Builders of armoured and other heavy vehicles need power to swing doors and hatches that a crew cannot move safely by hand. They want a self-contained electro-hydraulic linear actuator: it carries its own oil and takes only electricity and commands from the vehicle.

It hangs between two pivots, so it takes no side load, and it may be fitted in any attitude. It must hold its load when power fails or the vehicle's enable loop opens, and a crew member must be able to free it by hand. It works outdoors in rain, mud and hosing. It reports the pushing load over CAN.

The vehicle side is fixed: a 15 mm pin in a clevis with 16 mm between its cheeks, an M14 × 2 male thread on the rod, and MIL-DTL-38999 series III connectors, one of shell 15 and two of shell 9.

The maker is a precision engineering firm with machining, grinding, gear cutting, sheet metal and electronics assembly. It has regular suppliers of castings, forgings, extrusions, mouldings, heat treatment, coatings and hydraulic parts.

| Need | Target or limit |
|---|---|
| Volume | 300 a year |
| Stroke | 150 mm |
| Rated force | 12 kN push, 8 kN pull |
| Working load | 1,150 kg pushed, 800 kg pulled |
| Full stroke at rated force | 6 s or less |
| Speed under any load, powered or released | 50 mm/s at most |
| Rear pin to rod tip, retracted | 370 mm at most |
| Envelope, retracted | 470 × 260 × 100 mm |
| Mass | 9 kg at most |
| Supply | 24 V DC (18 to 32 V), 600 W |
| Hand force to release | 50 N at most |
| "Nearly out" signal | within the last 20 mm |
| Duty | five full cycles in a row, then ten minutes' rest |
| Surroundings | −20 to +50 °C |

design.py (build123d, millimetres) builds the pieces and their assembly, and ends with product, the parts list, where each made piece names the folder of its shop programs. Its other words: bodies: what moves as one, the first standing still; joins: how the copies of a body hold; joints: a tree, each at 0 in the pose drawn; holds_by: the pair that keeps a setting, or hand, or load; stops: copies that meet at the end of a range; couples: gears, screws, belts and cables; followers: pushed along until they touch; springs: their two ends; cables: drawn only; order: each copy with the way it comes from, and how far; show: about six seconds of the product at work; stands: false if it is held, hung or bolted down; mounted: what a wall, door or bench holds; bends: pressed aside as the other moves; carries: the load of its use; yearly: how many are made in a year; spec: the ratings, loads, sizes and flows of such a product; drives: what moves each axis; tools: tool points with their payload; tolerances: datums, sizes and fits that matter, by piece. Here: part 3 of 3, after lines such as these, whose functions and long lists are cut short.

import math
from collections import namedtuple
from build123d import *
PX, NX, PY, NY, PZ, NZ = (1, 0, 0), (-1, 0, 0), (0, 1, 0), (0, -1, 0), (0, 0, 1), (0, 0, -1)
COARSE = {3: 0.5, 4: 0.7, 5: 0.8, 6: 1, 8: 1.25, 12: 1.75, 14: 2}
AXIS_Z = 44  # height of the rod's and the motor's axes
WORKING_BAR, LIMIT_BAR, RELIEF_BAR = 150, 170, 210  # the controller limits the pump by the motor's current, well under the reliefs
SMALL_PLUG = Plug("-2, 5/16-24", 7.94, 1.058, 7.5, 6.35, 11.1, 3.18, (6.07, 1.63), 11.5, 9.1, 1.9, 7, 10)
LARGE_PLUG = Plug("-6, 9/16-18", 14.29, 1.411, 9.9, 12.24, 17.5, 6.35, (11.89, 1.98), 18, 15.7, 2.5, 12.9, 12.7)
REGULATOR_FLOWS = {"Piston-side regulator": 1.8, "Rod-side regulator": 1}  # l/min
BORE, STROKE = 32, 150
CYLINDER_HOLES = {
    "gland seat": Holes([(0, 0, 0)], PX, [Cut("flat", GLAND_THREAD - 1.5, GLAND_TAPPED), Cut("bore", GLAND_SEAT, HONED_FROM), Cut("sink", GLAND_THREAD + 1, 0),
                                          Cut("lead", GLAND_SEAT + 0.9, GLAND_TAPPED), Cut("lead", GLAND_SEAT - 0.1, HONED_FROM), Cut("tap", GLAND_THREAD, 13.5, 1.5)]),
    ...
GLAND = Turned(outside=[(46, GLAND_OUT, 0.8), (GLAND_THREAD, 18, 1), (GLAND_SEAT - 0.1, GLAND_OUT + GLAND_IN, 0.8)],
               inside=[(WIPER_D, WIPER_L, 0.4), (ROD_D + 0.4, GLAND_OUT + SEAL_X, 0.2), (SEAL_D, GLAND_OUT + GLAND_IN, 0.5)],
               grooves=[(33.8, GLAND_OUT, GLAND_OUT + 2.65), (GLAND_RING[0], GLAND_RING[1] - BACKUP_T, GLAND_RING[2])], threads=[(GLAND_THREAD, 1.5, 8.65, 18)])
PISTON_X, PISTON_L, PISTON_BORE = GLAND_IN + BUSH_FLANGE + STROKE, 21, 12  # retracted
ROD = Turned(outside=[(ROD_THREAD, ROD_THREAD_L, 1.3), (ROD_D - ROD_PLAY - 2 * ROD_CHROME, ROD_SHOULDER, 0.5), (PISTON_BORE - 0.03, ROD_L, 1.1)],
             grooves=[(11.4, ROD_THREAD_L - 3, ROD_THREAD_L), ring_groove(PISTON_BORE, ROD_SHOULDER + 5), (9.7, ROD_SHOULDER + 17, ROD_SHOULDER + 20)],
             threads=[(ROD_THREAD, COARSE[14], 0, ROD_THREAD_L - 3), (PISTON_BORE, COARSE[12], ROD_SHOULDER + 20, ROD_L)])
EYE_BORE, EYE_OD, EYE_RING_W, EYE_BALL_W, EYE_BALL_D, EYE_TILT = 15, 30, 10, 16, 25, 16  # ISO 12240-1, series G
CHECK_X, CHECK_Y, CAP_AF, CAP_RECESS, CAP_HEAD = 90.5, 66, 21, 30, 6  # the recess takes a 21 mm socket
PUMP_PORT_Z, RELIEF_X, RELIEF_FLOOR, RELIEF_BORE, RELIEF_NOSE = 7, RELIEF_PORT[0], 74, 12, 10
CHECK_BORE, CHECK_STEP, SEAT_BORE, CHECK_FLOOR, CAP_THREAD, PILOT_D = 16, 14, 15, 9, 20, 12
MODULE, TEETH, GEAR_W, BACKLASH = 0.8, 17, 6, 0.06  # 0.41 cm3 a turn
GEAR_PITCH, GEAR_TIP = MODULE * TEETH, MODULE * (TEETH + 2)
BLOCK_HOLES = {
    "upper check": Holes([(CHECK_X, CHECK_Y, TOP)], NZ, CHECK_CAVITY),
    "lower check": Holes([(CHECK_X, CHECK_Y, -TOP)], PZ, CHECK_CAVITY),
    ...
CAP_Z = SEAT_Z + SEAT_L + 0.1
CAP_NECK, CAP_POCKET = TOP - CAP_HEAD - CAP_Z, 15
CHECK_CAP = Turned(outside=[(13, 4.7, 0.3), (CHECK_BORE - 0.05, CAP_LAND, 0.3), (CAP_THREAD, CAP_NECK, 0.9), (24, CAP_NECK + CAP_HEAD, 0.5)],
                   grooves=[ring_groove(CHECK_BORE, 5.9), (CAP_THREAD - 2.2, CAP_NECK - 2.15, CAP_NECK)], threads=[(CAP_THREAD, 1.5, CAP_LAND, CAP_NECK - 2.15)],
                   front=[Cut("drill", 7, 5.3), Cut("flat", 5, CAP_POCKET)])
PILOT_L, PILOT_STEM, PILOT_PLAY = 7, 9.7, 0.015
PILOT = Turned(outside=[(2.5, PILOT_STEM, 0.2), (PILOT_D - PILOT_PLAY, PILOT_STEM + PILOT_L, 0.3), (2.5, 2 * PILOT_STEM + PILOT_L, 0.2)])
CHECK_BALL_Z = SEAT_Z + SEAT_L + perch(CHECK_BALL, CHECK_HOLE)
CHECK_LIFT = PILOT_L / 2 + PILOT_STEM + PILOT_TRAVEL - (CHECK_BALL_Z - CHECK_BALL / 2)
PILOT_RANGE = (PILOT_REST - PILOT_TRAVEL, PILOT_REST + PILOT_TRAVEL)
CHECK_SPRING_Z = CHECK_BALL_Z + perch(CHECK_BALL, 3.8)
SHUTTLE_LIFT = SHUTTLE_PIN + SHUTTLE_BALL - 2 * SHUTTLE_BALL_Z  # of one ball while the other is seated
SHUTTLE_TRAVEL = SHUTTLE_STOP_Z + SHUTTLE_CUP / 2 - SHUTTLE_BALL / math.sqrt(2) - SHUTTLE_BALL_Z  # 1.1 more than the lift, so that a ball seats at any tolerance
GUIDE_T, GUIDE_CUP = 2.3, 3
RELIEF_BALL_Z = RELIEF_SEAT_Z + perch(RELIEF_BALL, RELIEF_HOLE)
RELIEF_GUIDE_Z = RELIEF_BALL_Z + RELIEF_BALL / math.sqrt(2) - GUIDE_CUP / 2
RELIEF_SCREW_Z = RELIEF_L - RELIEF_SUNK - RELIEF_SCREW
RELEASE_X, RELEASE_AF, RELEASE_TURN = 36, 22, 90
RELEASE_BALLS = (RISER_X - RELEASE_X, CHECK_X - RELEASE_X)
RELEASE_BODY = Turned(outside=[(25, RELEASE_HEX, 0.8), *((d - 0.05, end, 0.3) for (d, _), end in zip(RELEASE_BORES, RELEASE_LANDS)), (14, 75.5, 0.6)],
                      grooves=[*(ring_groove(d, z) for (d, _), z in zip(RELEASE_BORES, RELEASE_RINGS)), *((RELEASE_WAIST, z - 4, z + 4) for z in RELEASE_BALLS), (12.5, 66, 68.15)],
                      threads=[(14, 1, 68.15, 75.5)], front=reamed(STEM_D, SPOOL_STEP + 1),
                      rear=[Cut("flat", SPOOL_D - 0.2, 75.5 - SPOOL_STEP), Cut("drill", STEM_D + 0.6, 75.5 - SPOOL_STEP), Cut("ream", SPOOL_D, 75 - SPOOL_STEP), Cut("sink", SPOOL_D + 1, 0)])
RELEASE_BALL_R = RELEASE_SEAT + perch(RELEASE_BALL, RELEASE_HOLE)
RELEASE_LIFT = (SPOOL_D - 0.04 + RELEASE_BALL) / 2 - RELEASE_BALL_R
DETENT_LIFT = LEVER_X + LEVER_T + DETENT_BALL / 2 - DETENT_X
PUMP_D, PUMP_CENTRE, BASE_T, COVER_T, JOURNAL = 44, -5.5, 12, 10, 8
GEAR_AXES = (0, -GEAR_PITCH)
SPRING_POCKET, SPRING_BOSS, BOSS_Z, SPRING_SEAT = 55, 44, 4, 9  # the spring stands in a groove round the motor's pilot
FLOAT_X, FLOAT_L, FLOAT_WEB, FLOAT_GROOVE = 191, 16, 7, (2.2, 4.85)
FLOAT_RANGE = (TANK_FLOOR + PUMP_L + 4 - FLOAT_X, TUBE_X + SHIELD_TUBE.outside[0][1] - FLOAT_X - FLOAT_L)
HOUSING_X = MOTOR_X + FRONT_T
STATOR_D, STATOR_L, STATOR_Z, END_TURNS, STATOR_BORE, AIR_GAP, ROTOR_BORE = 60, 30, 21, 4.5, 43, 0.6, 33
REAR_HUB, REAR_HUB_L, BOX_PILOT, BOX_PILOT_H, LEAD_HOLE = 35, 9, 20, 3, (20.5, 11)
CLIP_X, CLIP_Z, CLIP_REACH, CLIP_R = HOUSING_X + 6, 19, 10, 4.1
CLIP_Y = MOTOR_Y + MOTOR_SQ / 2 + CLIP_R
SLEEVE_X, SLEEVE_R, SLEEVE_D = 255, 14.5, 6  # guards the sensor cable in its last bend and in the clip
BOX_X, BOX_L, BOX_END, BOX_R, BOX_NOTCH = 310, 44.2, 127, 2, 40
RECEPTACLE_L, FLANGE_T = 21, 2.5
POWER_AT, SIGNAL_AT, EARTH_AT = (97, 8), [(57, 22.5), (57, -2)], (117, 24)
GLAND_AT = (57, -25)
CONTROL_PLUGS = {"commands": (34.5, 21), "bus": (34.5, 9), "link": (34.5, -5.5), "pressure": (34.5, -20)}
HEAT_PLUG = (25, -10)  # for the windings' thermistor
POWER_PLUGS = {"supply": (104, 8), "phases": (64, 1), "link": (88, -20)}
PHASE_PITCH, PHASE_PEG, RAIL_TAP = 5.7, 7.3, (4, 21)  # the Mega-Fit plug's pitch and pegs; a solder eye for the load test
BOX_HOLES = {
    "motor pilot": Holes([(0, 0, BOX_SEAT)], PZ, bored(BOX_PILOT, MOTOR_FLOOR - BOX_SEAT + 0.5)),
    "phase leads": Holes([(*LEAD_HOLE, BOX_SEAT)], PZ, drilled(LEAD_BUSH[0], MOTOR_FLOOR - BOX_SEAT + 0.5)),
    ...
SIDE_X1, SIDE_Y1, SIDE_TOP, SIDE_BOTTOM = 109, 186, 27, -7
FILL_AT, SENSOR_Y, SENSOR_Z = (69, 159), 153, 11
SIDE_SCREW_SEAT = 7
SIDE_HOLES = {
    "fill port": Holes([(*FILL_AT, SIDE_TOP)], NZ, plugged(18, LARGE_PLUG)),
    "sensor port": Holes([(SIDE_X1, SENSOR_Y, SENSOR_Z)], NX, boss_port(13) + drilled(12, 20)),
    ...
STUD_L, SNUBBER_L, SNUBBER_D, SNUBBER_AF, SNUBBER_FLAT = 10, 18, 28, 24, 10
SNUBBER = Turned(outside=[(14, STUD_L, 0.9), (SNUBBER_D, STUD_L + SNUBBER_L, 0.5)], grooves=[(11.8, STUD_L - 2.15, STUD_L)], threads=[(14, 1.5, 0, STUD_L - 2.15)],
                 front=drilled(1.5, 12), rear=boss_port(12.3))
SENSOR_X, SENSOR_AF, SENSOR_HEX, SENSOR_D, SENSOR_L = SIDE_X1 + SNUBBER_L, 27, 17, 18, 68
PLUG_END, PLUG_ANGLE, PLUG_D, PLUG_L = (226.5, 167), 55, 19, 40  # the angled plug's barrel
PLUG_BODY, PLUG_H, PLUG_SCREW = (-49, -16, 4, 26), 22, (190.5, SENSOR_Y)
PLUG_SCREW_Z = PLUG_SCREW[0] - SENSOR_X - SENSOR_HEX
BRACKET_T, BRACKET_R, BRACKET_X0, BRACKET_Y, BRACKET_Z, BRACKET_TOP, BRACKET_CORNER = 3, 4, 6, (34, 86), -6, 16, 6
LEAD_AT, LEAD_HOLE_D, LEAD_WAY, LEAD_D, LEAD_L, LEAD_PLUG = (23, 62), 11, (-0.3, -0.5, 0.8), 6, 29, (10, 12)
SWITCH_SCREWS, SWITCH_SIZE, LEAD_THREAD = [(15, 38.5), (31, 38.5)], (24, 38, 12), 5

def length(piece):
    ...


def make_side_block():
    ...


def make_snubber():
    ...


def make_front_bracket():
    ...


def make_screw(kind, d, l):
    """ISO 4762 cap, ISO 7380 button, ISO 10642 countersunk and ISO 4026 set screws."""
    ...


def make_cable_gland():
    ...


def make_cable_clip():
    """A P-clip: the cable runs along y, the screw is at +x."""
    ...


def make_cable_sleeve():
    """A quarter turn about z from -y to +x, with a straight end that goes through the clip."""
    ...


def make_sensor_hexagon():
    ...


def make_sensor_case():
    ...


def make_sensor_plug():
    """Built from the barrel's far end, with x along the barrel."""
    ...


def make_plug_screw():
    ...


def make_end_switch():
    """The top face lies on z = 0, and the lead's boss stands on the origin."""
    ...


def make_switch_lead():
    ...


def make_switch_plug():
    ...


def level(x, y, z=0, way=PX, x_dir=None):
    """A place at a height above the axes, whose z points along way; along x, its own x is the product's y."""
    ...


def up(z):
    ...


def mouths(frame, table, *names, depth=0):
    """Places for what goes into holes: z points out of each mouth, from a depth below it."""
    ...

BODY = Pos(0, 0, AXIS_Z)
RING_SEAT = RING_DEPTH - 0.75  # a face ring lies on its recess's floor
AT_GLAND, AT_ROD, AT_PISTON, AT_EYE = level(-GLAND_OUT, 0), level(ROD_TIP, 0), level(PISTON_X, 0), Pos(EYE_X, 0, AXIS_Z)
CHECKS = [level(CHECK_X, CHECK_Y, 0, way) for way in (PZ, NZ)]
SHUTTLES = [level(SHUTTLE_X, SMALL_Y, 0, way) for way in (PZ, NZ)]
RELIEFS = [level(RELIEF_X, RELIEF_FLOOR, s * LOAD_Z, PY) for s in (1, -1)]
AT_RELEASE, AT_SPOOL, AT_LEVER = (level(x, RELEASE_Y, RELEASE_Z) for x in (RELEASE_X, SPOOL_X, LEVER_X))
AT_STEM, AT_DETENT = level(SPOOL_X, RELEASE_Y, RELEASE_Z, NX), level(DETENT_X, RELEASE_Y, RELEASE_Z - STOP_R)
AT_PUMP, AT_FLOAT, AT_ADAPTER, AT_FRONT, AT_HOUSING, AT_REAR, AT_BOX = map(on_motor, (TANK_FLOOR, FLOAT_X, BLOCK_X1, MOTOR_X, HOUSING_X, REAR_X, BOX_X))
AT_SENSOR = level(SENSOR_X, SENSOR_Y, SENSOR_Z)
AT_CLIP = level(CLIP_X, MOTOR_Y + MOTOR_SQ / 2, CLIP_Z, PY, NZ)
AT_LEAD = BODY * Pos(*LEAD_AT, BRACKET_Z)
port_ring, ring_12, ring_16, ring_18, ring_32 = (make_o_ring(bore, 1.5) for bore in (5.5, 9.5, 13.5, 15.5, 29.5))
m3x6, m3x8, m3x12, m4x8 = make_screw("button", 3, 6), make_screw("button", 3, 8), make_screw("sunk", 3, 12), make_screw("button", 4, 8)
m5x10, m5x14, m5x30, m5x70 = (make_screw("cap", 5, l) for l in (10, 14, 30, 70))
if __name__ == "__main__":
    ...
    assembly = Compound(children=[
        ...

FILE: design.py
        *[place * m3x6 for place in mouths(AT_BOX, BOX_HOLES, "flange screws", depth=-FLANGE_T)],  # Receptacle screw
        mouths(AT_BOX, BOX_HOLES, "earth screw")[0] * make_screw("button", 4, 6),  # Earth screw-1
        mouths(AT_BOX, BOX_HOLES, "cable gland")[0] * make_cable_gland(),  # Cable gland-1

        BODY * make_side_block(),  # Side block-1
        *[place * m5x70 for place in mouths(BODY, SIDE_HOLES, "screws", depth=SIDE_SCREW_SEAT)],  # Side screw
        level(SIDE_X1 - STUD_L, SENSOR_Y, SENSOR_Z) * make_snubber(),  # Snubber-1
        *[level(x - RING_SEAT, SENSOR_Y, SENSOR_Z) * ring_18 for x in (SIDE_X1, SENSOR_X)],  # Boss O-ring
        AT_SENSOR * make_sensor_hexagon(),  # Transducer hexagon-1
        AT_SENSOR * up(SENSOR_HEX) * make_sensor_case(),  # Transducer case-1
        Location((*PLUG_END, AXIS_Z + SENSOR_Z), PLUG_ANGLE) * make_sensor_plug(),  # Transducer plug-1
        Location((*PLUG_SCREW, AXIS_Z + SENSOR_Z + PLUG_H / 2), PLUG_ANGLE) * make_plug_screw(),  # Transducer plug screw-1
        AT_CLIP * make_cable_clip(),  # Cable clip-1
        AT_CLIP * Pos(CLIP_REACH, 0, 2.4) * m4x8,  # Clip screw-1
        BODY * Pos(SLEEVE_X, CLIP_Y + SLEEVE_R, CLIP_Z) * make_cable_sleeve(),  # Cable sleeve-1
        BODY * make_front_bracket(),  # Front bracket-1
        *[place * m5x10 for place in mouths(BODY, BLOCK_HOLES, "bracket screws", depth=-BRACKET_T)],  # Bracket screw
        AT_LEAD * up(-BRACKET_T) * make_end_switch(),  # End switch-1
        *[BODY * Pos(*spot, BRACKET_Z) * m3x8 for spot in SWITCH_SCREWS],  # Switch screw
        AT_LEAD * make_switch_lead(),  # Switch lead-1
        AT_LEAD * Location(Plane(Vector(LEAD_WAY).normalized() * LEAD_L, z_dir=LEAD_WAY)) * make_switch_plug(),  # Switch plug-1
    ])


# ================================================================ product
def made(folder, material, finish, **more):
    return {"folder": folder, "material": material, "finish": finish, **more}


def bought(name, finish=None, material=None, grams=None, **more):
    return {"bought": name, **{key: value for key, value in (("finish", finish), ("material", material), ("grams", grams)) if value}, **more}


def thread(male, d, pitch, start, end):
    start, end = ([0, 0, z] if isinstance(z, (int, float)) else list(z) for z in (start, end))
    return {"male": male, "d": d, "pitch": pitch, "from": start, "to": end}


def turned_threads(piece):
    return [thread(True, *t) for t in piece.threads]


def plug_thread(size):
    return [thread(True, size.thread, size.pitch, -size.seat_l - 1, -size.shank)]


def tapped_holes(table, *names):
    threads = []
    for spots, way, cuts in (table[name] for name in names):
        tap = next(cut for cut in cuts if cut.tool == "tap")
        start = max([cut.depth for cut in cuts if cut.d > tap.d], default=0)
        threads += [thread(False, tap.d, tap.pitch, *(Vector(spot) + Vector(way) * depth for depth in (start, tap.depth))) for spot in spots]
    return threads


def copies(name, *numbers):
    """Name-1 to Name-n, or Name-first to Name-last."""
    first, last = (1, *numbers)[-2:]
    return [f"{name}-{k}" for k in range(first, last + 1)]


def at(place, *point):
    return [round(v, 3) for v in (place * Pos(*point or (0, 0, 0))).position]


def put(what, way=None, travel=None):
    return {"put": [what] if isinstance(what, str) else what, **({"from": list(way), "travel": travel} if way else {})}


def group(name, first, *steps):
    return {"group": name, "steps": [put(first), *steps]}


def smooth(points):
    """Gives each point of a free run its direction."""
    return [(p, Vector(b) - Vector(a)) for p, a, b in zip(points, [points[0], *points], [*points[1:], points[-1]])]


def cable(d, finish, *runs):
    """A run is a place, and the points and directions in it."""
    return {"d": d, "finish": finish,
            "through": [["frame", at(place, *point), at(Location((0, 0, 0), place.orientation), *Vector(way).normalized())] for place, run in runs for point, way in run]}


ALUMINIUM, STRONG_ALUMINIUM, ALLOY_STEEL, CASE_STEEL = "aluminium 6061-T6", "aluminium 7075-T6", "alloy steel 42CrMo4", "case-hardening steel 16MnCr5"
BLACK, NITRILE, DARK_STEEL = "#26282a anodised aluminium", "rubber NBR", "blackened steel"
MOTOR = "frameless brushless motor 60 x 30, bore 33, 24 V, 1.3 N m, 4000 rpm, with a 10 k thermistor in the windings"
TRANSDUCER = "pressure transducer 0 to 250 bar, 4 to 20 mA, M14 x 1.5"
EYE_BEARING = "spherical plain bearing GEG15, ISO 12240-1, 15 x 30 x 16"
LEAD = "moulded sensor lead with M5 plug and inline socket"
SMALL_BOSS, LARGE_BOSS = (f"with nitrile O-ring {size.ring[0]} x {size.ring[1]}, for SAE port {size.size} UNF" for size in (SMALL_PLUG, LARGE_PLUG))
PORT_PLUG, SPILL_VALVE = "hollow hexagon steel plug SAE J514, 400 bar, ", "screw-in relief valve, opens at 2 bar, "
DETENT = "press-in ball plunger 4 x 11, steel, 12 to 22 N"
PISTON_AREA = math.pi * BORE ** 2 / 4
DISPLACEMENT = 2 * math.pi * MODULE ** 2 * TEETH * GEAR_W  # mm3 a turn
MOTOR_RPM, MOTOR_TORQUE, MOTOR_PEAK = 4000, 1.3, 1.5  # the peak is that of the bridge's 30 A limit; 150 bar take 1.22 N m, and 170 bar 1.39
FILLING, AFTER_SEALS = 0.85, 0.97
PUSH, SPEED = math.floor(PISTON_AREA * WORKING_BAR / 1000) * 100, round(DISPLACEMENT * MOTOR_RPM / 60 * FILLING / PISTON_AREA)
PAYLOAD = 1150  # kg, pushed; the seals take 400 N besides. The rod side's 550 mm2 pull 800 kg

PIECES = {
    "Main block": made("main_block", ALUMINIUM, BLACK, threads=tapped_holes(BLOCK_HOLES, "upper check", "lower check", "release cavity")),
    "Cylinder body": made("cylinder_body", ALUMINIUM, "#3b3c39 anodised aluminium", threads=tapped_holes(CYLINDER_HOLES, "gland seat")),
    "Rear lug": made("rear_lug", STRONG_ALUMINIUM, "aluminium"),
    "Gland": made("gland", STRONG_ALUMINIUM, BLACK, threads=turned_threads(GLAND)),
    "Gland bush": made("gland_bush", "phosphor bronze", "bronze"),
    "Rod": made("rod", "hardened shaft steel", "chrome", threads=turned_threads(ROD)),
    "Piston": made("piston", STRONG_ALUMINIUM, "aluminium"),
    "Pilot piston": made("pilot_piston", ALLOY_STEEL, "steel"),
    "Check seat": made("check_seat", ALLOY_STEEL, "steel"),
    "Check cap": made("check_cap", STRONG_ALUMINIUM, "#c98a52 anodised aluminium", threads=turned_threads(CHECK_CAP)),
    "Check spring": made("check_spring", "spring steel", "steel"),
    "Shuttle stop": made("shuttle_stop", ALLOY_STEEL, "steel"),
    "Relief body": made("relief_body", ALLOY_STEEL, "steel"),
    "Relief guide": made("relief_guide", ALLOY_STEEL, "steel"),
    "Relief spring": made("relief_spring", "spring steel", "steel"),
    "Release body": made("release_body", ALLOY_STEEL, "zinc steel", threads=turned_threads(RELEASE_BODY)),
    "Release spool": made("release_spool", ALLOY_STEEL, DARK_STEEL),
    "Release spring": made("release_spring", "spring steel", "steel", flexible=True),
    "Release lever": made("release_lever", STRONG_ALUMINIUM, BLACK),
    "Pump base": made("pump_base", "cast iron", "cast iron"),
    "Pump ring": made("pump_ring", "cast iron", "cast iron"),
    "Pump cover": made("pump_cover", "cast iron", "cast iron"),
    "Drive gear": made("drive_gear", CASE_STEEL, "steel"),
    "Idler gear": made("idler_gear", CASE_STEEL, "steel"),
    "Coupling": made("coupling", ALLOY_STEEL, "steel"),
    "Reservoir piston": made("reservoir_piston", ALUMINIUM, "aluminium"),
    "Reservoir spring": made("reservoir_spring", "spring steel", "steel"),
    "Shield tube": made("shield_tube", ALUMINIUM, "aluminium"),
    "Adapter": made("adapter", ALUMINIUM, "#1b1c2c anodised aluminium"),
    "Front shield": made("front_shield", ALUMINIUM, BLACK),
    "Motor housing": made("motor_housing", ALUMINIUM, BLACK),
    "Rear shield": made("rear_shield", ALUMINIUM, BLACK),
    "Motor shaft": made("motor_shaft", ALLOY_STEEL, "steel"),
    "Rotor hub": made("rotor_hub", ALUMINIUM, "aluminium"),
    "Magnet holder": made("magnet_holder", ALUMINIUM, "aluminium"),
    "Box": made("box", ALUMINIUM, BLACK),
    "Lid": made("lid", ALUMINIUM, BLACK),
    "Lid gasket": made("lid_gasket", "silicone", "#b9b9b2 rubber"),
    "Thermal pad": made("thermal_pad", "silicone", "#8fa3b8 rubber"),
    "Control board": made("control_board", "FR4", "green plastic"),
    "Power board": made("power_board", "FR4", "green plastic"),
    "Side block": made("side_block", ALUMINIUM, BLACK, threads=tapped_holes(SIDE_HOLES, "sensor port")),
    "Snubber": made("snubber", STRONG_ALUMINIUM, BLACK, threads=turned_threads(SNUBBER)),
    "Front bracket": made("front_bracket", "aluminium 5052-H32", "#6e6e68 anodised aluminium"),

    "Eye ring": bought(EYE_BEARING, "steel", "bearing steel 100Cr6", 22),
    "Eye ball": bought(EYE_BEARING, "steel", "bearing steel 100Cr6", 26),
    "Wiper": bought("press-in rod wiper 18 x 26 x 4, polyurethane in a steel case", "black rubber", "TPU", 1.4),
    "Rod seal": bought("hydraulic rod seal 18 x 26 x 5, polyurethane u-cup, 400 bar", "blue rubber", "TPU", 1.4),
    "Piston seal": bought("piston seal 32 x 24.5 x 3.2, ISO 7425-1, polyurethane, 250 bar", "blue rubber", "TPU", 1.3),
    "Guide ring": bought("split guide ring 32 x 29 x 4, filled PTFE", "brown plastic", "PTFE", 1.3, flexible=True),
    "Gland back-up ring": bought("scarf-cut back-up ring 31.2 x 33.5 x 1 for a 1.5 cord, PTFE, 400 bar", "white plastic", "PTFE", 0.26, flexible=True),
    "Piston magnet": bought("neodymium ring magnet 31 x 22 x 4, N42SH, magnetised along its axis", "nickel", "neodymium", 11.2),
    "Shaft seal": bought("rotary pressure seal 10 x 22 x 7, short lip, FKM, 4 bar at 4000 rpm", "brown rubber", "rubber FKM", 3),
    "Seal circlip": bought("bore circlip DIN 472 22 x 1, groove 23 x 1.1", DARK_STEEL, "spring steel", 1, flexible=True),
    "Pump bush": bought("wrapped composite bush 8 x 10 x 8", "steel", "steel", 1.7),
    **{name: bought(f"flow regulator insert 5 x 16, pressure compensated, {flow} l/min, free return, 250 bar", "steel", "stainless steel 304", 1.8) for name, flow in REGULATOR_FLOWS.items()},
    "Detent body": bought(DETENT, DARK_STEEL, "steel", 0.6),
    "Detent ball": bought(DETENT, "steel", "bearing steel 100Cr6", 0.11),
    "Stem washer": bought("large or penny washer ISO7093 M3, 9 x 0.8, zinc steel", "zinc steel", "steel", 0.35),
    "Small plug": bought(PORT_PLUG + SMALL_BOSS, DARK_STEEL, "steel", 4, threads=plug_thread(SMALL_PLUG)),
    "Large plug": bought(PORT_PLUG + LARGE_BOSS, DARK_STEEL, "steel", 15, threads=plug_thread(LARGE_PLUG)),
    "Reservoir relief": bought(SPILL_VALVE + SMALL_BOSS, DARK_STEEL, "steel", 4, threads=plug_thread(SMALL_PLUG)),
    "Small plug seal": bought(PORT_PLUG + SMALL_BOSS, "black rubber", NITRILE, 0.06),
    "Large plug seal": bought(PORT_PLUG + LARGE_BOSS, "black rubber", NITRILE, 0.17),
    "Reservoir relief seal": bought(SPILL_VALVE + SMALL_BOSS, "black rubber", NITRILE, 0.06),
    "Expander plug": bought("expansion sealing plug 5 x 4, 350 bar", "steel", "stainless steel 304", 0.6),
    "Stop pin": bought("hardened dowel pin ISO 8734, 4 x 10", "steel", "bearing steel 100Cr6", 1),
    "Lug pin": bought("hardened dowel pin ISO 8734, 10 x 55", "steel", "bearing steel 100Cr6", 33.5),
    "Rotor key": bought("parallel key DIN 6885 A, 5 x 5 x 20", "steel", "steel C45", 3.7),
    "Breather": bought("sintered breather M5", "brass", "brass", 2, threads=[thread(True, 5, COARSE[5], 0, -5)]),
    "Stator": bought(MOTOR, "steel", "electrical steel M270-35A", 275),
    "Windings": bought(MOTOR, "copper", "copper", 45),  # the end turns; the copper in the slots counts with the stator
    "Rotor": bought(MOTOR, "nickel", "steel", 130),
    "Bearing inner ring": bought("BEARING 6001"),
    "Bearing outer ring": bought("BEARING 6001"),
    "Bearing spring": bought("wave spring washer for bearing 6001, 27.6 x 23 x 0.3, 40 N", "steel", "spring steel", 0.43, flexible=True),
    "Sensor magnet": bought("MAGNET 6x2.5"),
    "Power receptacle": bought("wall receptacle MIL-DTL-38999 III, shell 15, 4 contacts size 12, 23 A each", "#4a4638 paint", "aluminium", 28),
    "Signal receptacle": bought("wall receptacle MIL-DTL-38999 III, shell 9, 6 contacts size 22D, 5 A", "#4a4638 paint", "aluminium", 11),
    "Cable gland": bought("brass cable gland M12 x 1.5 for 3 to 6.5 mm cable, IP68", "nickel", "brass", 14, threads=[thread(True, 12, 1.5, 0, -6)]),
    "Lead bush": bought("rubber sleeve grommet 11 x 8.6 x 12", "black rubber", "rubber EPDM", 0.6),
    "Cable clip": bought("P-clip for 6 mm cable, nylon", "#d9d4b8 plastic", "PA6", 0.5),
    "Cable sleeve": bought("rubber cable sleeve 6 x 4.4 x 40", "#3a3b38 rubber", "rubber CR", 0.5),
    "Transducer hexagon": bought(TRANSDUCER, "#d6d2b0 paint", "stainless steel 304", 60, threads=[thread(True, 14, 1.5, 0, -STUD_L)]),
    "Transducer case": bought(TRANSDUCER, "black paint", "stainless steel 304", 30, threads=[thread(False, 3, COARSE[3], *((0, SENSOR_D / 2 - depth, PLUG_SCREW_Z) for depth in (0, 7)))]),
    "Transducer plug": bought("angled sensor plug, 3 poles, IP67", "black plastic", "PA6", 18),
    "Transducer plug screw": bought("slotted screw M3 x 7 with captive washer", "zinc steel", "steel", 1, threads=[thread(True, 3, COARSE[3], 0, -7)]),
    "End switch": bought("magnetic proximity switch, 1 mT, 10 to 36 V, PNP, M5 socket", "black plastic", "PBT-GF30", 16,
                         threads=[thread(False, LEAD_THREAD, 0.5, BRACKET_T, BRACKET_T - 7),
                                  *(thread(False, 3, COARSE[3], *((x - LEAD_AT[0], y - LEAD_AT[1], z) for z in (0, -7))) for x, y in SWITCH_SCREWS)]),
    "Switch lead": bought(LEAD, "black plastic", "PVC", 2, threads=[thread(True, LEAD_THREAD, 0.5, 0, -5)]),
    "Switch plug": bought(LEAD, "#b9b79c paint", "brass", 5),

    **{name: bought(f"ORING {size}", "black rubber", NITRILE) for name, size in {
        "Gland O-ring": "31x1.5", "Lug O-ring": "29.5x1.5", "Rod O-ring": "9.5x1.5", "Port O-ring": "5.5x1.5", "Pump O-ring": "4.5x1", "Seat O-ring": "12.5x1.5",
        "Cap O-ring": "13.5x1.5", "Relief O-ring": "7.5x1.5", "Spool O-ring": "4.5x1", "Boss O-ring": "15.5x1.5",
        "Outer release O-ring": "16.5x1.5", "Middle release O-ring": "15.5x1.5", "Inner release O-ring": "14.5x1.5",
        "Power O-ring": "22.5x1.5", "Signal O-ring": "12.5x1.5", "Outer reservoir O-ring": "56.5x2", "Inner reservoir O-ring": "19.5x2"}.items()},
    **{name: bought(standard) for name, standard in {
        "Foot dowel": "ISO2338 4x10", "Shuttle pin": "ISO2338 2.5x6",
        "Lever screw": "ISO7380 M3x6", "Pump dowel": "ISO2338 3x30", "Check ball": "BALL 6", "Shuttle ball": "BALL 5", "Relief ball": "BALL 4", "Release ball": "BALL 4",
        "Piston nut": "ISO7040 M12", "Lever washer": "DIN137 M6", "Relief screw": "ISO4026 M8x8", "Stack screw": "ISO4762 M4x25", "Pump screw": "ISO4762 M4x35",
        "Tie screw": "ISO10642 M4x16", "Lid screw": "ISO10642 M3x12", "Board screw": "ISO7380 M3x6", "Receptacle screw": "ISO7380 M3x6", "Switch screw": "ISO7380 M3x8"}.items()},
    **{name: bought(standard, "zinc steel") for name, standard in {
        "Foot screw": "ISO4762 M6x16", "Flange screw": "ISO4762 M5x30", "Box screw": "ISO4762 M5x14", "Side screw": "ISO4762 M5x70",
        "Bracket screw": "ISO4762 M5x10", "Earth screw": "ISO7380 M4x6", "Clip screw": "ISO7380 M4x8"}.items()},
}


def plug_step(size, k, way):
    return put([f"{size} plug-{k}", f"{size} plug seal-{k}"], way, 15)


def valve_steps(k, way):
    """A load check and half the shuttle, from above or from below."""
    return [group(f"seat {k}", f"Check seat-{k}", put(f"Seat O-ring-{k}", way, 10)), put(f"@seat {k}", way, 45),
            put(f"Check ball-{k}", way, 35), put(f"Check spring-{k}", way, 35),
            group(f"cap {k}", f"Check cap-{k}", put(f"Cap O-ring-{k}", [-v for v in way], 12)), put(f"@cap {k}", way, 35),
            put(f"Shuttle ball-{k}", way, 45), put(f"Shuttle stop-{k}", way, 40), plug_step("Small", k, way)]


def relief_steps(k):
    return [group(f"relief {k}", f"Relief body-{k}", put(f"Relief O-ring-{k}", NY, 8), put(f"Relief ball-{k}", PY, 30), put(f"Relief guide-{k}", PY, 30),
                  put(f"Relief spring-{k}", PY, 25), put(f"Relief screw-{k}", PY, 12)),
            put(f"@relief {k}", PY, 45), plug_step("Large", k, PY)]


def corner_steps(screw, along):
    """The motor's corner screws are laid into the housing's cut-back corners from above or below."""
    return [{"put": [f"{screw}-{k}", f"{screw}-{k + 2}"], "path": [[along, 0, 0], [0, 0, side]]} for k, side in ((1, -25), (2, 25))]


# Every screw, the gland, the caps and the release body go in with sealing thread locker, which also shuts the box's through holes;
# the metal faces of adapter, motor and box are wetted with flange sealant; the motor's shaft is turned by its rear end until the tang drops in
# The oil is ISO VG 32 of high viscosity index. Filling, with the rod in and the release open: draw a vacuum at the fill port, press oil in at 1.5 bar until the ring piston is on its stop, let 20 cm3 out
# again and shut the release. The sprung checks and release balls then hold the reservoir's 0.7 bar while the filler is changed for the plug
ORDER = [
    put("Main block-1"), plug_step("Small", 6, NX),
    plug_step("Small", 3, PZ), plug_step("Small", 4, NX), plug_step("Small", 5, PX),
    put("Rod-side regulator-1", NY, 20), put("Piston-side regulator-1", NY, 30), put(["Reservoir relief-1", "Reservoir relief seal-1"], NZ, 15), put("Pilot piston-1", PZ, 65),
    *valve_steps(2, NZ), put("Shuttle pin-1", PZ, 55), *valve_steps(1, PZ), *relief_steps(1), *relief_steps(2),
    group("release", "Release body-1", put("Stop pin-1", NX, 10), put(["Detent body-1", "Detent ball-1"], NX, 14),
          *(put(f"{which} release O-ring-1", PX, 55) for which in ("Outer", "Middle", "Inner")),
          group("spool", "Release spool-1", put("Spool O-ring-1", NX, 22)), put("@spool", PX, 90), put(copies("Release ball", 2), PZ, 10),
          {"put": copies("Release spring", 2), "in_place": "opened"}),  # each band is spread by 2 mm to pass its waist
    put("@release", NX, 60),
    group("pump", "Pump base-1", put(copies("Pump bush", 2), NX, 14), put(copies("Pump dowel", 2), PX, 20), put("Pump ring-1", PX, 20), put("Idler gear-1", PX, 30), put("Drive gear-1", PX, 30),
          group("cover", "Pump cover-1", put(copies("Pump bush", 3, 4), PX, 12)), put("@cover", PX, 25), put(copies("Stack screw", 2), PX, 30), put(copies("Pump O-ring", 2), NX, 8)),
    put("@pump", PX, 90), put(copies("Pump screw", 2), PX, 95), put("Coupling-1", PX, 60),
    group("ring piston", "Reservoir piston-1", put("Outer reservoir O-ring-1", NX, 10), put("Inner reservoir O-ring-1", NX, 10)),
    put("@ring piston", PX, 35), put("Reservoir spring-1", PX, 30),
    group("adapter", "Adapter-1", put("Breather-1", NZ, 10)), put("@adapter", PX, 15),
    group("tube", "Shield tube-1", put("Shaft seal-1", PX, 14), put("Seal circlip-1", PX, 5)), put("@tube", PX, 70),
    group("motor", "Motor housing-1", put(["Stator-1", "Windings-1"], PX, 62), put("Front shield-1", NX, 10), put(copies("Tie screw", 4), NX, 20),
          group("rotor", "Motor shaft-1", put("Rotor key-1", PY, 8), group("magnets", "Rotor hub-1", put("Rotor-1", PX, 40)), put("@magnets", PX, 80),
                put(["Bearing inner ring-2", "Bearing outer ring-2"], PX, 30), put("Magnet holder-1", PX, 6), put("Sensor magnet-1", PX, 5)),
          put("@rotor", PX, 145), put("Rear shield-1", PX, 30), put(copies("Tie screw", 5, 8), PX, 20),
          put(["Bearing inner ring-1", "Bearing outer ring-1"], NX, 70), put("Bearing spring-1", NX, 60)),
    put("@motor", PX, 62), *corner_steps("Flange screw", 32),
    group("box", "Box-1", put(["Power O-ring-1", *copies("Signal O-ring", 2)], NX, 5),
          put(["Power receptacle-1", *copies("Signal receptacle", 2)], NX, 12), put(copies("Receptacle screw", 12), NX, 25),
          put(["Earth screw-1", "Cable gland-1"], NX, 12)),
    put("@box", PX, 25), *corner_steps("Box screw", -16),
    put("Lead bush-1", PX, 15), put("Control board-1", PX, 30), put(copies("Board screw", 4), PX, 32),
    group("lid", "Lid-1", put("Thermal pad-1", NX, 5), put("Power board-1", NX, 10), put(copies("Board screw", 5, 10), NX, 10)),
    put("Lid gasket-1", PX, 5), put("@lid", PX, 30), put(copies("Lid screw", 6), PX, 15),
    put(copies("Foot dowel", 2), NY, 10), put(copies("Port O-ring", 4), NY, 5),
    group("cylinder", "Cylinder body-1", plug_step("Small", 7, NX), put("Expander plug-1", PY, 10),
          group("lug", "Rear lug-1", put(["Eye ring-1", "Eye ball-1"], PZ, 20), put("Lug O-ring-1", NX, 10)), put("@lug", PX, 45), put("Lug pin-1", NY, 60),
          group("rod", "Rod-1",
                group("gland", "Gland-1", put("Rod seal-1", PX, 30), put("Gland bush-1", PX, 25), put("Wiper-1", NX, 8),
                      put("Gland back-up ring-1", PX, 10), put("Gland O-ring-1", PX, 10)),
                put("@gland", PX, 230), put("Rod O-ring-1", PX, 35),
                group("piston", "Piston-1", put("Piston seal-1", PX, 12), put("Guide ring-1", NX, 12), put("Guide ring-2", PX, 8), put("Piston magnet-1", NX, 8)),
                put("@piston", PX, 42), put("Piston nut-1", PX, 20)),
          put("@rod", NX, 220)),
    put("@cylinder", NY, 20), put(copies("Foot screw", 4), NY, 62),
    put(copies("Port O-ring", 5, 6), PY, 5), put("Side block-1", PY, 10), put(copies("Side screw", 2), PY, 80), plug_step("Large", 3, PZ),
    put("Boss O-ring-1", PX, 5), put("Snubber-1", PX, 15), put("Boss O-ring-2", PX, 5),
    put(["Transducer hexagon-1", "Transducer case-1"], PX, 15), put("Transducer plug-1", PX, 25), put("Transducer plug screw-1", PZ, 12),
    put("Cable clip-1", PY, 10), put("Cable sleeve-1", PX, 20), put("Clip screw-1", PY, 12),
    group("bracket", "Front bracket-1", put("End switch-1", NZ, 8), put(copies("Switch screw", 2), PZ, 12)),
    put("@bracket", NX, 10), put(copies("Bracket screw", 2), NX, 65), put(["Switch lead-1", "Switch plug-1"], PZ, 10),
    put("Lever washer-1", NX, 12), put("Release lever-1", NX, 12), put("Stem washer-1", NX, 6), put("Lever screw-1", NX, 12),
]

SENSOR_LOOP = smooth([(203.7, 134.2, 11), (192, 123, 3), (172, 125, -8), (160, 145, -14), (164, 178, -14), (186, 192, -10), (208, 197, -2), (224, 194, 2), (238, 187, 6),
                      (249, 175, 9), (254, 154, 14), (266, 140, 18)])[:-1] + [((266, 140, 18), (1, -1.4, 0.3)), ((SLEEVE_X + SLEEVE_R, CLIP_Y + SLEEVE_R, CLIP_Z), NY)]
SENSOR_RETURN = [((SLEEVE_X, CLIP_Y, CLIP_Z), NX), ((CLIP_X - 5, CLIP_Y, CLIP_Z), NX), ((224.5, CLIP_Y + 3, CLIP_Z - 13.5), (0, 0.25, -1)), ((CLIP_X - 2, CLIP_Y + 7, CLIP_Z - 29), (1, 0.15, -0.3))]
TAIL_Z, CONTROL_MOUTH, CONTROL_Z, SUPPLY_Z, PHASE_MOUTH, PHASE_Z, LINK_Z, HEAT_Z = 8, 37, 23.7, 29.5, 80, 32.5, 35.8, 25.8  # where the leads meet their plugs
COILS_Z = HOUSING_X + STATOR_Z + STATOR_L + END_TURNS - BOX_X


def control_plug(name):
    return (CONTROL_MOUTH, CONTROL_PLUGS[name][1], CONTROL_Z), NX

def supply_lead(finish, k):
    """From a pair of contacts, round the well in a loop, to its pole."""
    (x, y), (plug_x, plug_y), z = POWER_AT, POWER_PLUGS["supply"], TAIL_Z + 10
    y, far, low, pole = y + 3 * k, 119.5 + 2 * k, -31 - 1.5 * k, 3.6 * k - plug_y
    return cable(2.8, finish, (AT_BOX, [((x, y, TAIL_Z), PZ), ((x + 10, y, z), PX), ((far, -4.5 + k, z), NY), ((far, -17, z), NY), ((106, low, z), NX), ((plug_x - 10, low, z), NX),
                                        ((plug_x - 10 - (pole - low) / 2, (low + pole) / 2, z), PY), ((plug_x - 10, pole, z), PX), ((plug_x, pole, SUPPLY_Z), PZ)]))


def phase_lead(finish, k):
    x, y, pole = LEAD_HOLE[0], LEAD_HOLE[1] + 2.7 * k, PHASE_PITCH * k - POWER_PLUGS["phases"][1]
    return cable(2.6, finish, (AT_BOX, [((x + 2 - k, y, COILS_Z), PZ), ((x, y, -2), PZ), ((x, y, 8.5), PZ), ((x + 9, y, 17.5), PX), ((PHASE_MOUTH + 3, 5 + 3.5 * k, 14.5), PX),
                                        ((PHASE_MOUTH + 12.5, 2 + 4.6 * k, 23.5), (0, -0.4, 1)), ((PHASE_MOUTH + 3, pole, PHASE_Z), NX), ((PHASE_MOUTH, pole, PHASE_Z), NX)]))


def thermistor_lead():
    """Beside the phase leads, then under the control board and round its edge."""
    x, y, (plug_x, plug_y) = LEAD_HOLE[0] - 2.6, LEAD_HOLE[1], HEAT_PLUG
    return cable(1.6, "white plastic", (AT_BOX, [((x + 2, y + 1.4, COILS_Z), PZ), ((x, y, -2), PZ), ((x, y, 9), PZ), ((x - 2, y - 7, 15.5), NY), ((x + 12, plug_y - 1.5, 15.5), PX), ((39, plug_y - 1.5, 15.5), PX),
                                                 ((47.5, plug_y - 1, 24), PZ), ((39, plug_y, HEAT_Z + 7), NX), ((plug_x + 7, plug_y, HEAT_Z + 7), NX), ((plug_x, plug_y, HEAT_Z), NZ)]))


# Rails: 24 V 25 A (30 A at the peak, for seconds) from the power receptacle (two contacts a pole) to the bridge; 24 V through a 1 A fuse, by the link, to the control board and its sensors;
#   12 V for the gates, from the enable loop: the machine's stop button opens that loop, the bridge goes dead and the load checks hold the rod; 5 V and 3.3 V for logic.
# The rail takes 18 to 32 V, as a 24 V battery on charge gives; its surge diode clamps at 53 V; transistors, converters and capacitors bear 63 V or more.
# Motor: three half bridges on the power board, by the phase leads (two wires and two 23 A contacts a phase, drawn as one, simplified); their crimped contacts
#   pass the lead bush before they are clicked into the plug. A shunt reads the current, and thermistors the bridge's heat and, by a thin lead, the windings'.
#   The controller stops the motor after half a second at the 170 bar current, which is how it finds both ends of the stroke, and when either thermistor is too hot.
# Shaft angle: the sensor under the control board faces the shaft's magnet. Pressure transducer: 4 to 20 mA, by the sensor cable through the gland.
# Extend, retract, enable and end switch: 24 V inputs from the upper signal receptacle; the switch's lead joins the machine's harness. CAN: the other one.
# The supply's 30 A fuse is in the machine, at the battery. The leads to the lid's board have slack to lift the lid by 40 mm and reach their plugs;
#   the plugs' halves on the leads are left out
CABLES = [
    cable(4, "black rubber", (BODY, SENSOR_LOOP + SENSOR_RETURN), (AT_BOX, [((*GLAND_AT, -22), PZ), ((*GLAND_AT, 6), PZ), control_plug("pressure")])),
    supply_lead("red plastic", -1), supply_lead("black plastic", 1),
    *(phase_lead(finish, k) for k, finish in enumerate(("yellow plastic", "green plastic", "blue plastic"), -1)), thermistor_lead(),
    *(cable(d, "grey plastic", (AT_BOX, [((*spot, TAIL_Z), PZ), control_plug(name)])) for d, spot, name in zip((3, 2.2), SIGNAL_AT, ("commands", "bus"))),
    cable(3.2, "white plastic", (AT_BOX, [((POWER_PLUGS["link"][0], -POWER_PLUGS["link"][1], LINK_Z), NZ), ((100, 19.5, 24.5), PX), ((110, 25, 16.5), (0, 0.6, -0.8)), ((100, 31, 8.5), NX),
                                          ((73, 27, 20), (-1, -0.6, 0.6)), ((57, 9, 26.5), (-1, -1.3, 0.1)), control_plug("link")])),
]

PISTON_SIDE, ROD_SIDE, RESERVOIR = at(AT_PISTON, 13, 0, PISTON_L + 5), at(AT_PISTON, 13, 0, -STROKE / 2), at(AT_FLOAT, 22, 0, -8)

product = {
    "name": "Electro-hydraulic linear actuator",
    "yearly": 300,
    "pieces": PIECES,
    "bodies": {
        "frame": ["Main block-1"],
        "rod": ["Rod-1", "Rod O-ring-1", "Piston-1", "Piston magnet-1", *copies("Guide ring", 2), "Piston seal-1", "Piston nut-1"],
        "rotor": ["Motor shaft-1", "Rotor key-1", "Rotor hub-1", "Rotor-1", *copies("Bearing inner ring", 2), "Magnet holder-1", "Sensor magnet-1", "Coupling-1", "Drive gear-1"],
        "idler": ["Idler gear-1"],
        "reservoir piston": ["Reservoir piston-1", "Outer reservoir O-ring-1", "Inner reservoir O-ring-1"],
        "pilot piston": ["Pilot piston-1"],
        "upper shuttle ball": ["Shuttle ball-1"], "shuttle pin": ["Shuttle pin-1"], "lower shuttle ball": ["Shuttle ball-2"],
        "lever": ["Release lever-1", "Release spool-1", "Spool O-ring-1", "Stem washer-1", "Lever screw-1"],
        "detent ball": ["Detent ball-1"],
        "eye ball": ["Eye ball-1"],
        **{f"check ball {k}": [f"Check ball-{k}"] for k in (1, 2)},
        **{f"relief poppet {k}": [f"Relief ball-{k}", f"Relief guide-{k}"] for k in (1, 2)},
        **{f"release ball {k}": [f"Release ball-{k}"] for k in (1, 2)},
    },
    "joins": [
        ["Eye ring-1", "Rear lug-1", "press"], ["Lug pin-1", "Cylinder body-1", "press"], ["Gland bush-1", "Gland-1", "press"], ["Wiper-1", "Gland-1", "press"],
        ["Piston magnet-1", "Piston-1", "glue"], ["Stop pin-1", "Release body-1", "press"], ["Detent body-1", "Release body-1", "press"], ["Shaft seal-1", "Shield tube-1", "press"],
        ["Expander plug-1", "Cylinder body-1", "press"],  # a ball is driven in and swells the sleeve into its hole
        ["Rod-side regulator-1", "Main block-1", "press"], ["Piston-side regulator-1", "Main block-1", "press"],
        *([bush, plate, "press"] for bush, plate in zip(copies("Pump bush", 4), 2 * ["Pump base-1"] + 2 * ["Pump cover-1"])),
        *([dowel, "Pump base-1", "press"] for dowel in copies("Pump dowel", 2)),
        *([dowel, "Main block-1", "press"] for dowel in copies("Foot dowel", 2)),
        ["Stator-1", "Motor housing-1", "glue"], ["Rotor-1", "Rotor hub-1", "glue"], ["Rotor hub-1", "Motor shaft-1", "press"],
        ["Magnet holder-1", "Motor shaft-1", "glue"], ["Sensor magnet-1", "Magnet holder-1", "glue"],
        *([ring, "Motor shaft-1", "press"] for ring in copies("Bearing inner ring", 2)), ["Bearing outer ring-2", "Rear shield-1", "glue"], ["Lead bush-1", "Box-1", "press"], ["Thermal pad-1", "Lid-1", "glue"],
        ["Cable sleeve-1", "Cable clip-1", "clamp"],
    ],
    "joints": [
        {"name": "stroke", "type": "slide", "on": "frame", "moves": "rod", "at": at(AT_PISTON), "axis": list(NX), "range": [0, STROKE]},
        {"name": "motor", "type": "hinge", "on": "frame", "moves": "rotor", "at": at(AT_HOUSING), "axis": list(PX)},
        {"name": "idler", "type": "hinge", "on": "frame", "moves": "idler", "at": at(AT_PUMP, GEAR_AXES[1], 0, BASE_T), "axis": list(PX)},
        {"name": "reservoir", "type": "slide", "on": "frame", "moves": "reservoir piston", "at": at(AT_FLOAT), "axis": list(PX), "range": list(FLOAT_RANGE), "holds_by": "load"},
        {"name": "pilot", "type": "slide", "on": "frame", "moves": "pilot piston", "at": at(CHECKS[0]), "axis": list(PZ), "range": list(PILOT_RANGE), "holds_by": ["Check ball-2", "Pilot piston-1"]},
        *({"name": name, "type": "slide", "on": "frame", "moves": body, "at": at(SHUTTLES[0]), "axis": list(PZ), "range": [0, travel]}
          for name, body, travel in (("shuttle", "lower shuttle ball", SHUTTLE_TRAVEL), ("shuttle pin", "shuttle pin", SHUTTLE_TRAVEL), ("shuttle top", "upper shuttle ball", SHUTTLE_LIFT))),
        {"name": "release", "type": "hinge", "on": "frame", "moves": "lever", "at": at(AT_LEVER), "axis": list(PX), "range": [0, RELEASE_TURN], "holds_by": ["Lever washer-1", "Release lever-1"]},
        {"name": "detent", "type": "slide", "on": "frame", "moves": "detent ball", "at": at(AT_DETENT), "axis": list(PX), "range": [0, DETENT_LIFT]},
        {"name": "eye", "type": "ball", "on": "frame", "moves": "eye ball", "at": at(AT_EYE), "axis": list(PZ), "range": [-EYE_TILT, EYE_TILT], "holds_by": "load"},
        *({"name": f"check {k}", "type": "slide", "on": "frame", "moves": f"check ball {k}", "at": at(place, 0, 0, CHECK_BALL_Z), "axis": list(way), "range": [0, CHECK_LIFT]}
          for k, place, way in zip((1, 2), CHECKS, (PZ, NZ))),
        *({"name": f"relief {k}", "type": "slide", "on": "frame", "moves": f"relief poppet {k}", "at": at(place, 0, 0, RELIEF_BALL_Z), "axis": list(PY), "range": [0, 0.5], "holds_by": "load"}
          for k, place in zip((1, 2), RELIEFS)),
        *({"name": f"dump {k}", "type": "slide", "on": "frame", "moves": f"release ball {k}", "at": at(AT_RELEASE, 0, RELEASE_BALL_R, z), "axis": list(PZ), "range": [0, RELEASE_LIFT]}
          for k, z in zip((1, 2), RELEASE_BALLS)),
    ],
    "stops": [
        {"joint": "stroke", "at": 0, "between": ["Rod-1", "Rear lug-1"]}, {"joint": "stroke", "at": STROKE, "between": ["Piston-1", "Gland bush-1"]},
        {"joint": "reservoir", "at": FLOAT_RANGE[0], "between": ["Reservoir piston-1", "Pump screw-1"]}, {"joint": "reservoir", "at": FLOAT_RANGE[1], "between": ["Reservoir piston-1", "Shield tube-1"]},
        {"joint": "pilot", "at": PILOT_RANGE[1], "between": ["Pilot piston-1", "Check seat-1"]}, {"joint": "pilot", "at": PILOT_RANGE[0], "between": ["Pilot piston-1", "Check seat-2"]},
        {"joint": "shuttle", "at": 0, "between": ["Shuttle ball-2", "Shuttle stop-2"]}, {"joint": "shuttle", "at": SHUTTLE_TRAVEL, "between": ["Shuttle ball-2", "Main block-1"]},
        *({"joint": "release", "at": angle, "between": ["Release lever-1", "Stop pin-1"]} for angle in (0, RELEASE_TURN)),
        *({"joint": f"check {k}", "at": 0, "between": [f"Check ball-{k}", f"Check seat-{k}"]} for k in (1, 2)),
        *({"joint": f"relief {k}", "at": 0, "between": [f"Relief ball-{k}", f"Relief body-{k}"]} for k in (1, 2)),
        *({"joint": f"dump {k}", "at": 0, "between": [f"Release ball-{k}", "Release body-1"]} for k in (1, 2)),
    ],
    "couples": [{"follows": "idler", "drive": "motor", "ratio": -1, "between": ["Idler gear-1", "Drive gear-1"]}],
    "followers": [*({"joint": f"check {k}", "between": [f"Check ball-{k}", "Pilot piston-1"], "toward": -1} for k in (1, 2)),
                  *({"joint": f"dump {k}", "between": [f"Release ball-{k}", "Release spool-1"], "toward": -1} for k in (1, 2)),
                  {"joint": "detent", "between": ["Detent ball-1", "Release lever-1"], "toward": -1},
                  {"joint": "shuttle pin", "between": ["Shuttle pin-1", "Shuttle ball-2"], "toward": -1},
                  {"joint": "shuttle top", "between": ["Shuttle ball-1", "Shuttle pin-1"], "toward": -1}],
    "bends": [[f"Release spring-{k}", f"Release ball-{k}"] for k in (1, 2)],
    "springs": [
        {"copy": "Reservoir spring-1", "from": ["reservoir piston", at(AT_FLOAT, 0, 0, FLOAT_WEB)], "to": ["frame", at(AT_ADAPTER, 0, 0, SPRING_SEAT)]},
        *({"copy": f"Check spring-{k}", "from": [f"check ball {k}", at(place, 0, 0, CHECK_SPRING_Z)], "to": ["frame", at(place, 0, 0, CAP_Z + CAP_POCKET)]} for k, place in zip((1, 2), CHECKS)),
        *({"copy": f"Relief spring-{k}", "from": [f"relief poppet {k}", at(place, 0, 0, RELIEF_GUIDE_Z + GUIDE_T)], "to": ["frame", at(place, 0, 0, RELIEF_SCREW_Z)]} for k, place in zip((1, 2), RELIEFS)),
    ],
    "drives": [
        {"joint": "stroke", "by": ["Cylinder body-1", "Piston-1"], "rated": PUSH, "peak": round(PISTON_AREA * LIMIT_BAR / 10 * AFTER_SEALS, -2), "speed": SPEED},
        {"joint": "motor", "by": ["Stator-1", "Rotor-1"], "rated": MOTOR_TORQUE, "peak": MOTOR_PEAK, "speed": MOTOR_RPM * 6},
    ],
    "tools": [{"on": "Rod-1", "at": at(AT_ROD), "payload_kg": PAYLOAD}],  # along the rod
    "cables": CABLES,
    "order": ORDER,
    "show": [
        {"move": {"pilot": PILOT_RANGE[0]}, "seconds": 0.2},
        {"move": {"stroke": STROKE, "motor": 3600, "reservoir": -15}, "seconds": 2.6, "steady": True},
        {"move": {"pilot": PILOT_RANGE[1], "shuttle": SHUTTLE_TRAVEL}, "seconds": 0.3},
        {"move": {"stroke": 0, "motor": 0, "reservoir": 0}, "seconds": 1.9, "steady": True},
        {"move": {"pilot": 0, "release": RELEASE_TURN}, "seconds": 0.6},
        {"move": {"release": 0, "shuttle": 0}, "seconds": 0.6},
    ],
    "tolerances": {  # the pilot piston's fit is its seal
        "Main block": {"features": [{"at": [CHECK_X, CHECK_Y, 0], "d": PILOT_D, "size": "H5", "ra": 0.4}]},
        "Pilot piston": {"features": [{"at": [(PILOT_D - PILOT_PLAY) / 2, 0, length(PILOT) / 2], "size": [0, 0.005], "ra": 0.2}]},
    },
    "carries": [{"on": ["Rod-1"], "newtons": PUSH, "way": list(PX)}],
    "stands": False,
    "mounted": ["Rear lug-1"],  # it hangs between a pin through the eye's ball and the rod's thread
    "spec": {
        "grams": 7000,
        "volts": 24, "watts": 600,
        "mates": [["Rod-1", "M14"]],
        "loads": [{"on": "Rod-1", "newtons": PUSH, "way": list(PX), "at": at(AT_ROD)}, *({"in": copy, "bar": RELIEF_BAR} for copy in ("Cylinder body-1", "Main block-1"))],
        "flows": [
            *({"of": "hydraulic oil", "bar": WORKING_BAR, "in": at(AT_PUMP, -GEAR_PITCH / 2, side * PUMP_PORT_Z, -3), "out": room, "open": {f"check {k}": CHECK_LIFT}, "shut": {f"check {k}": 0}}
              for k, side, room in ((1, 1, PISTON_SIDE), (2, -1, ROD_SIDE))),
            *({"of": "hydraulic oil", "bar": WORKING_BAR, "in": room, "out": RESERVOIR, "open": {"release": RELEASE_TURN, f"dump {k}": RELEASE_LIFT}, "shut": {"release": 0}}
              for k, room in ((2, PISTON_SIDE), (1, ROD_SIDE))),
        ],
    },
}
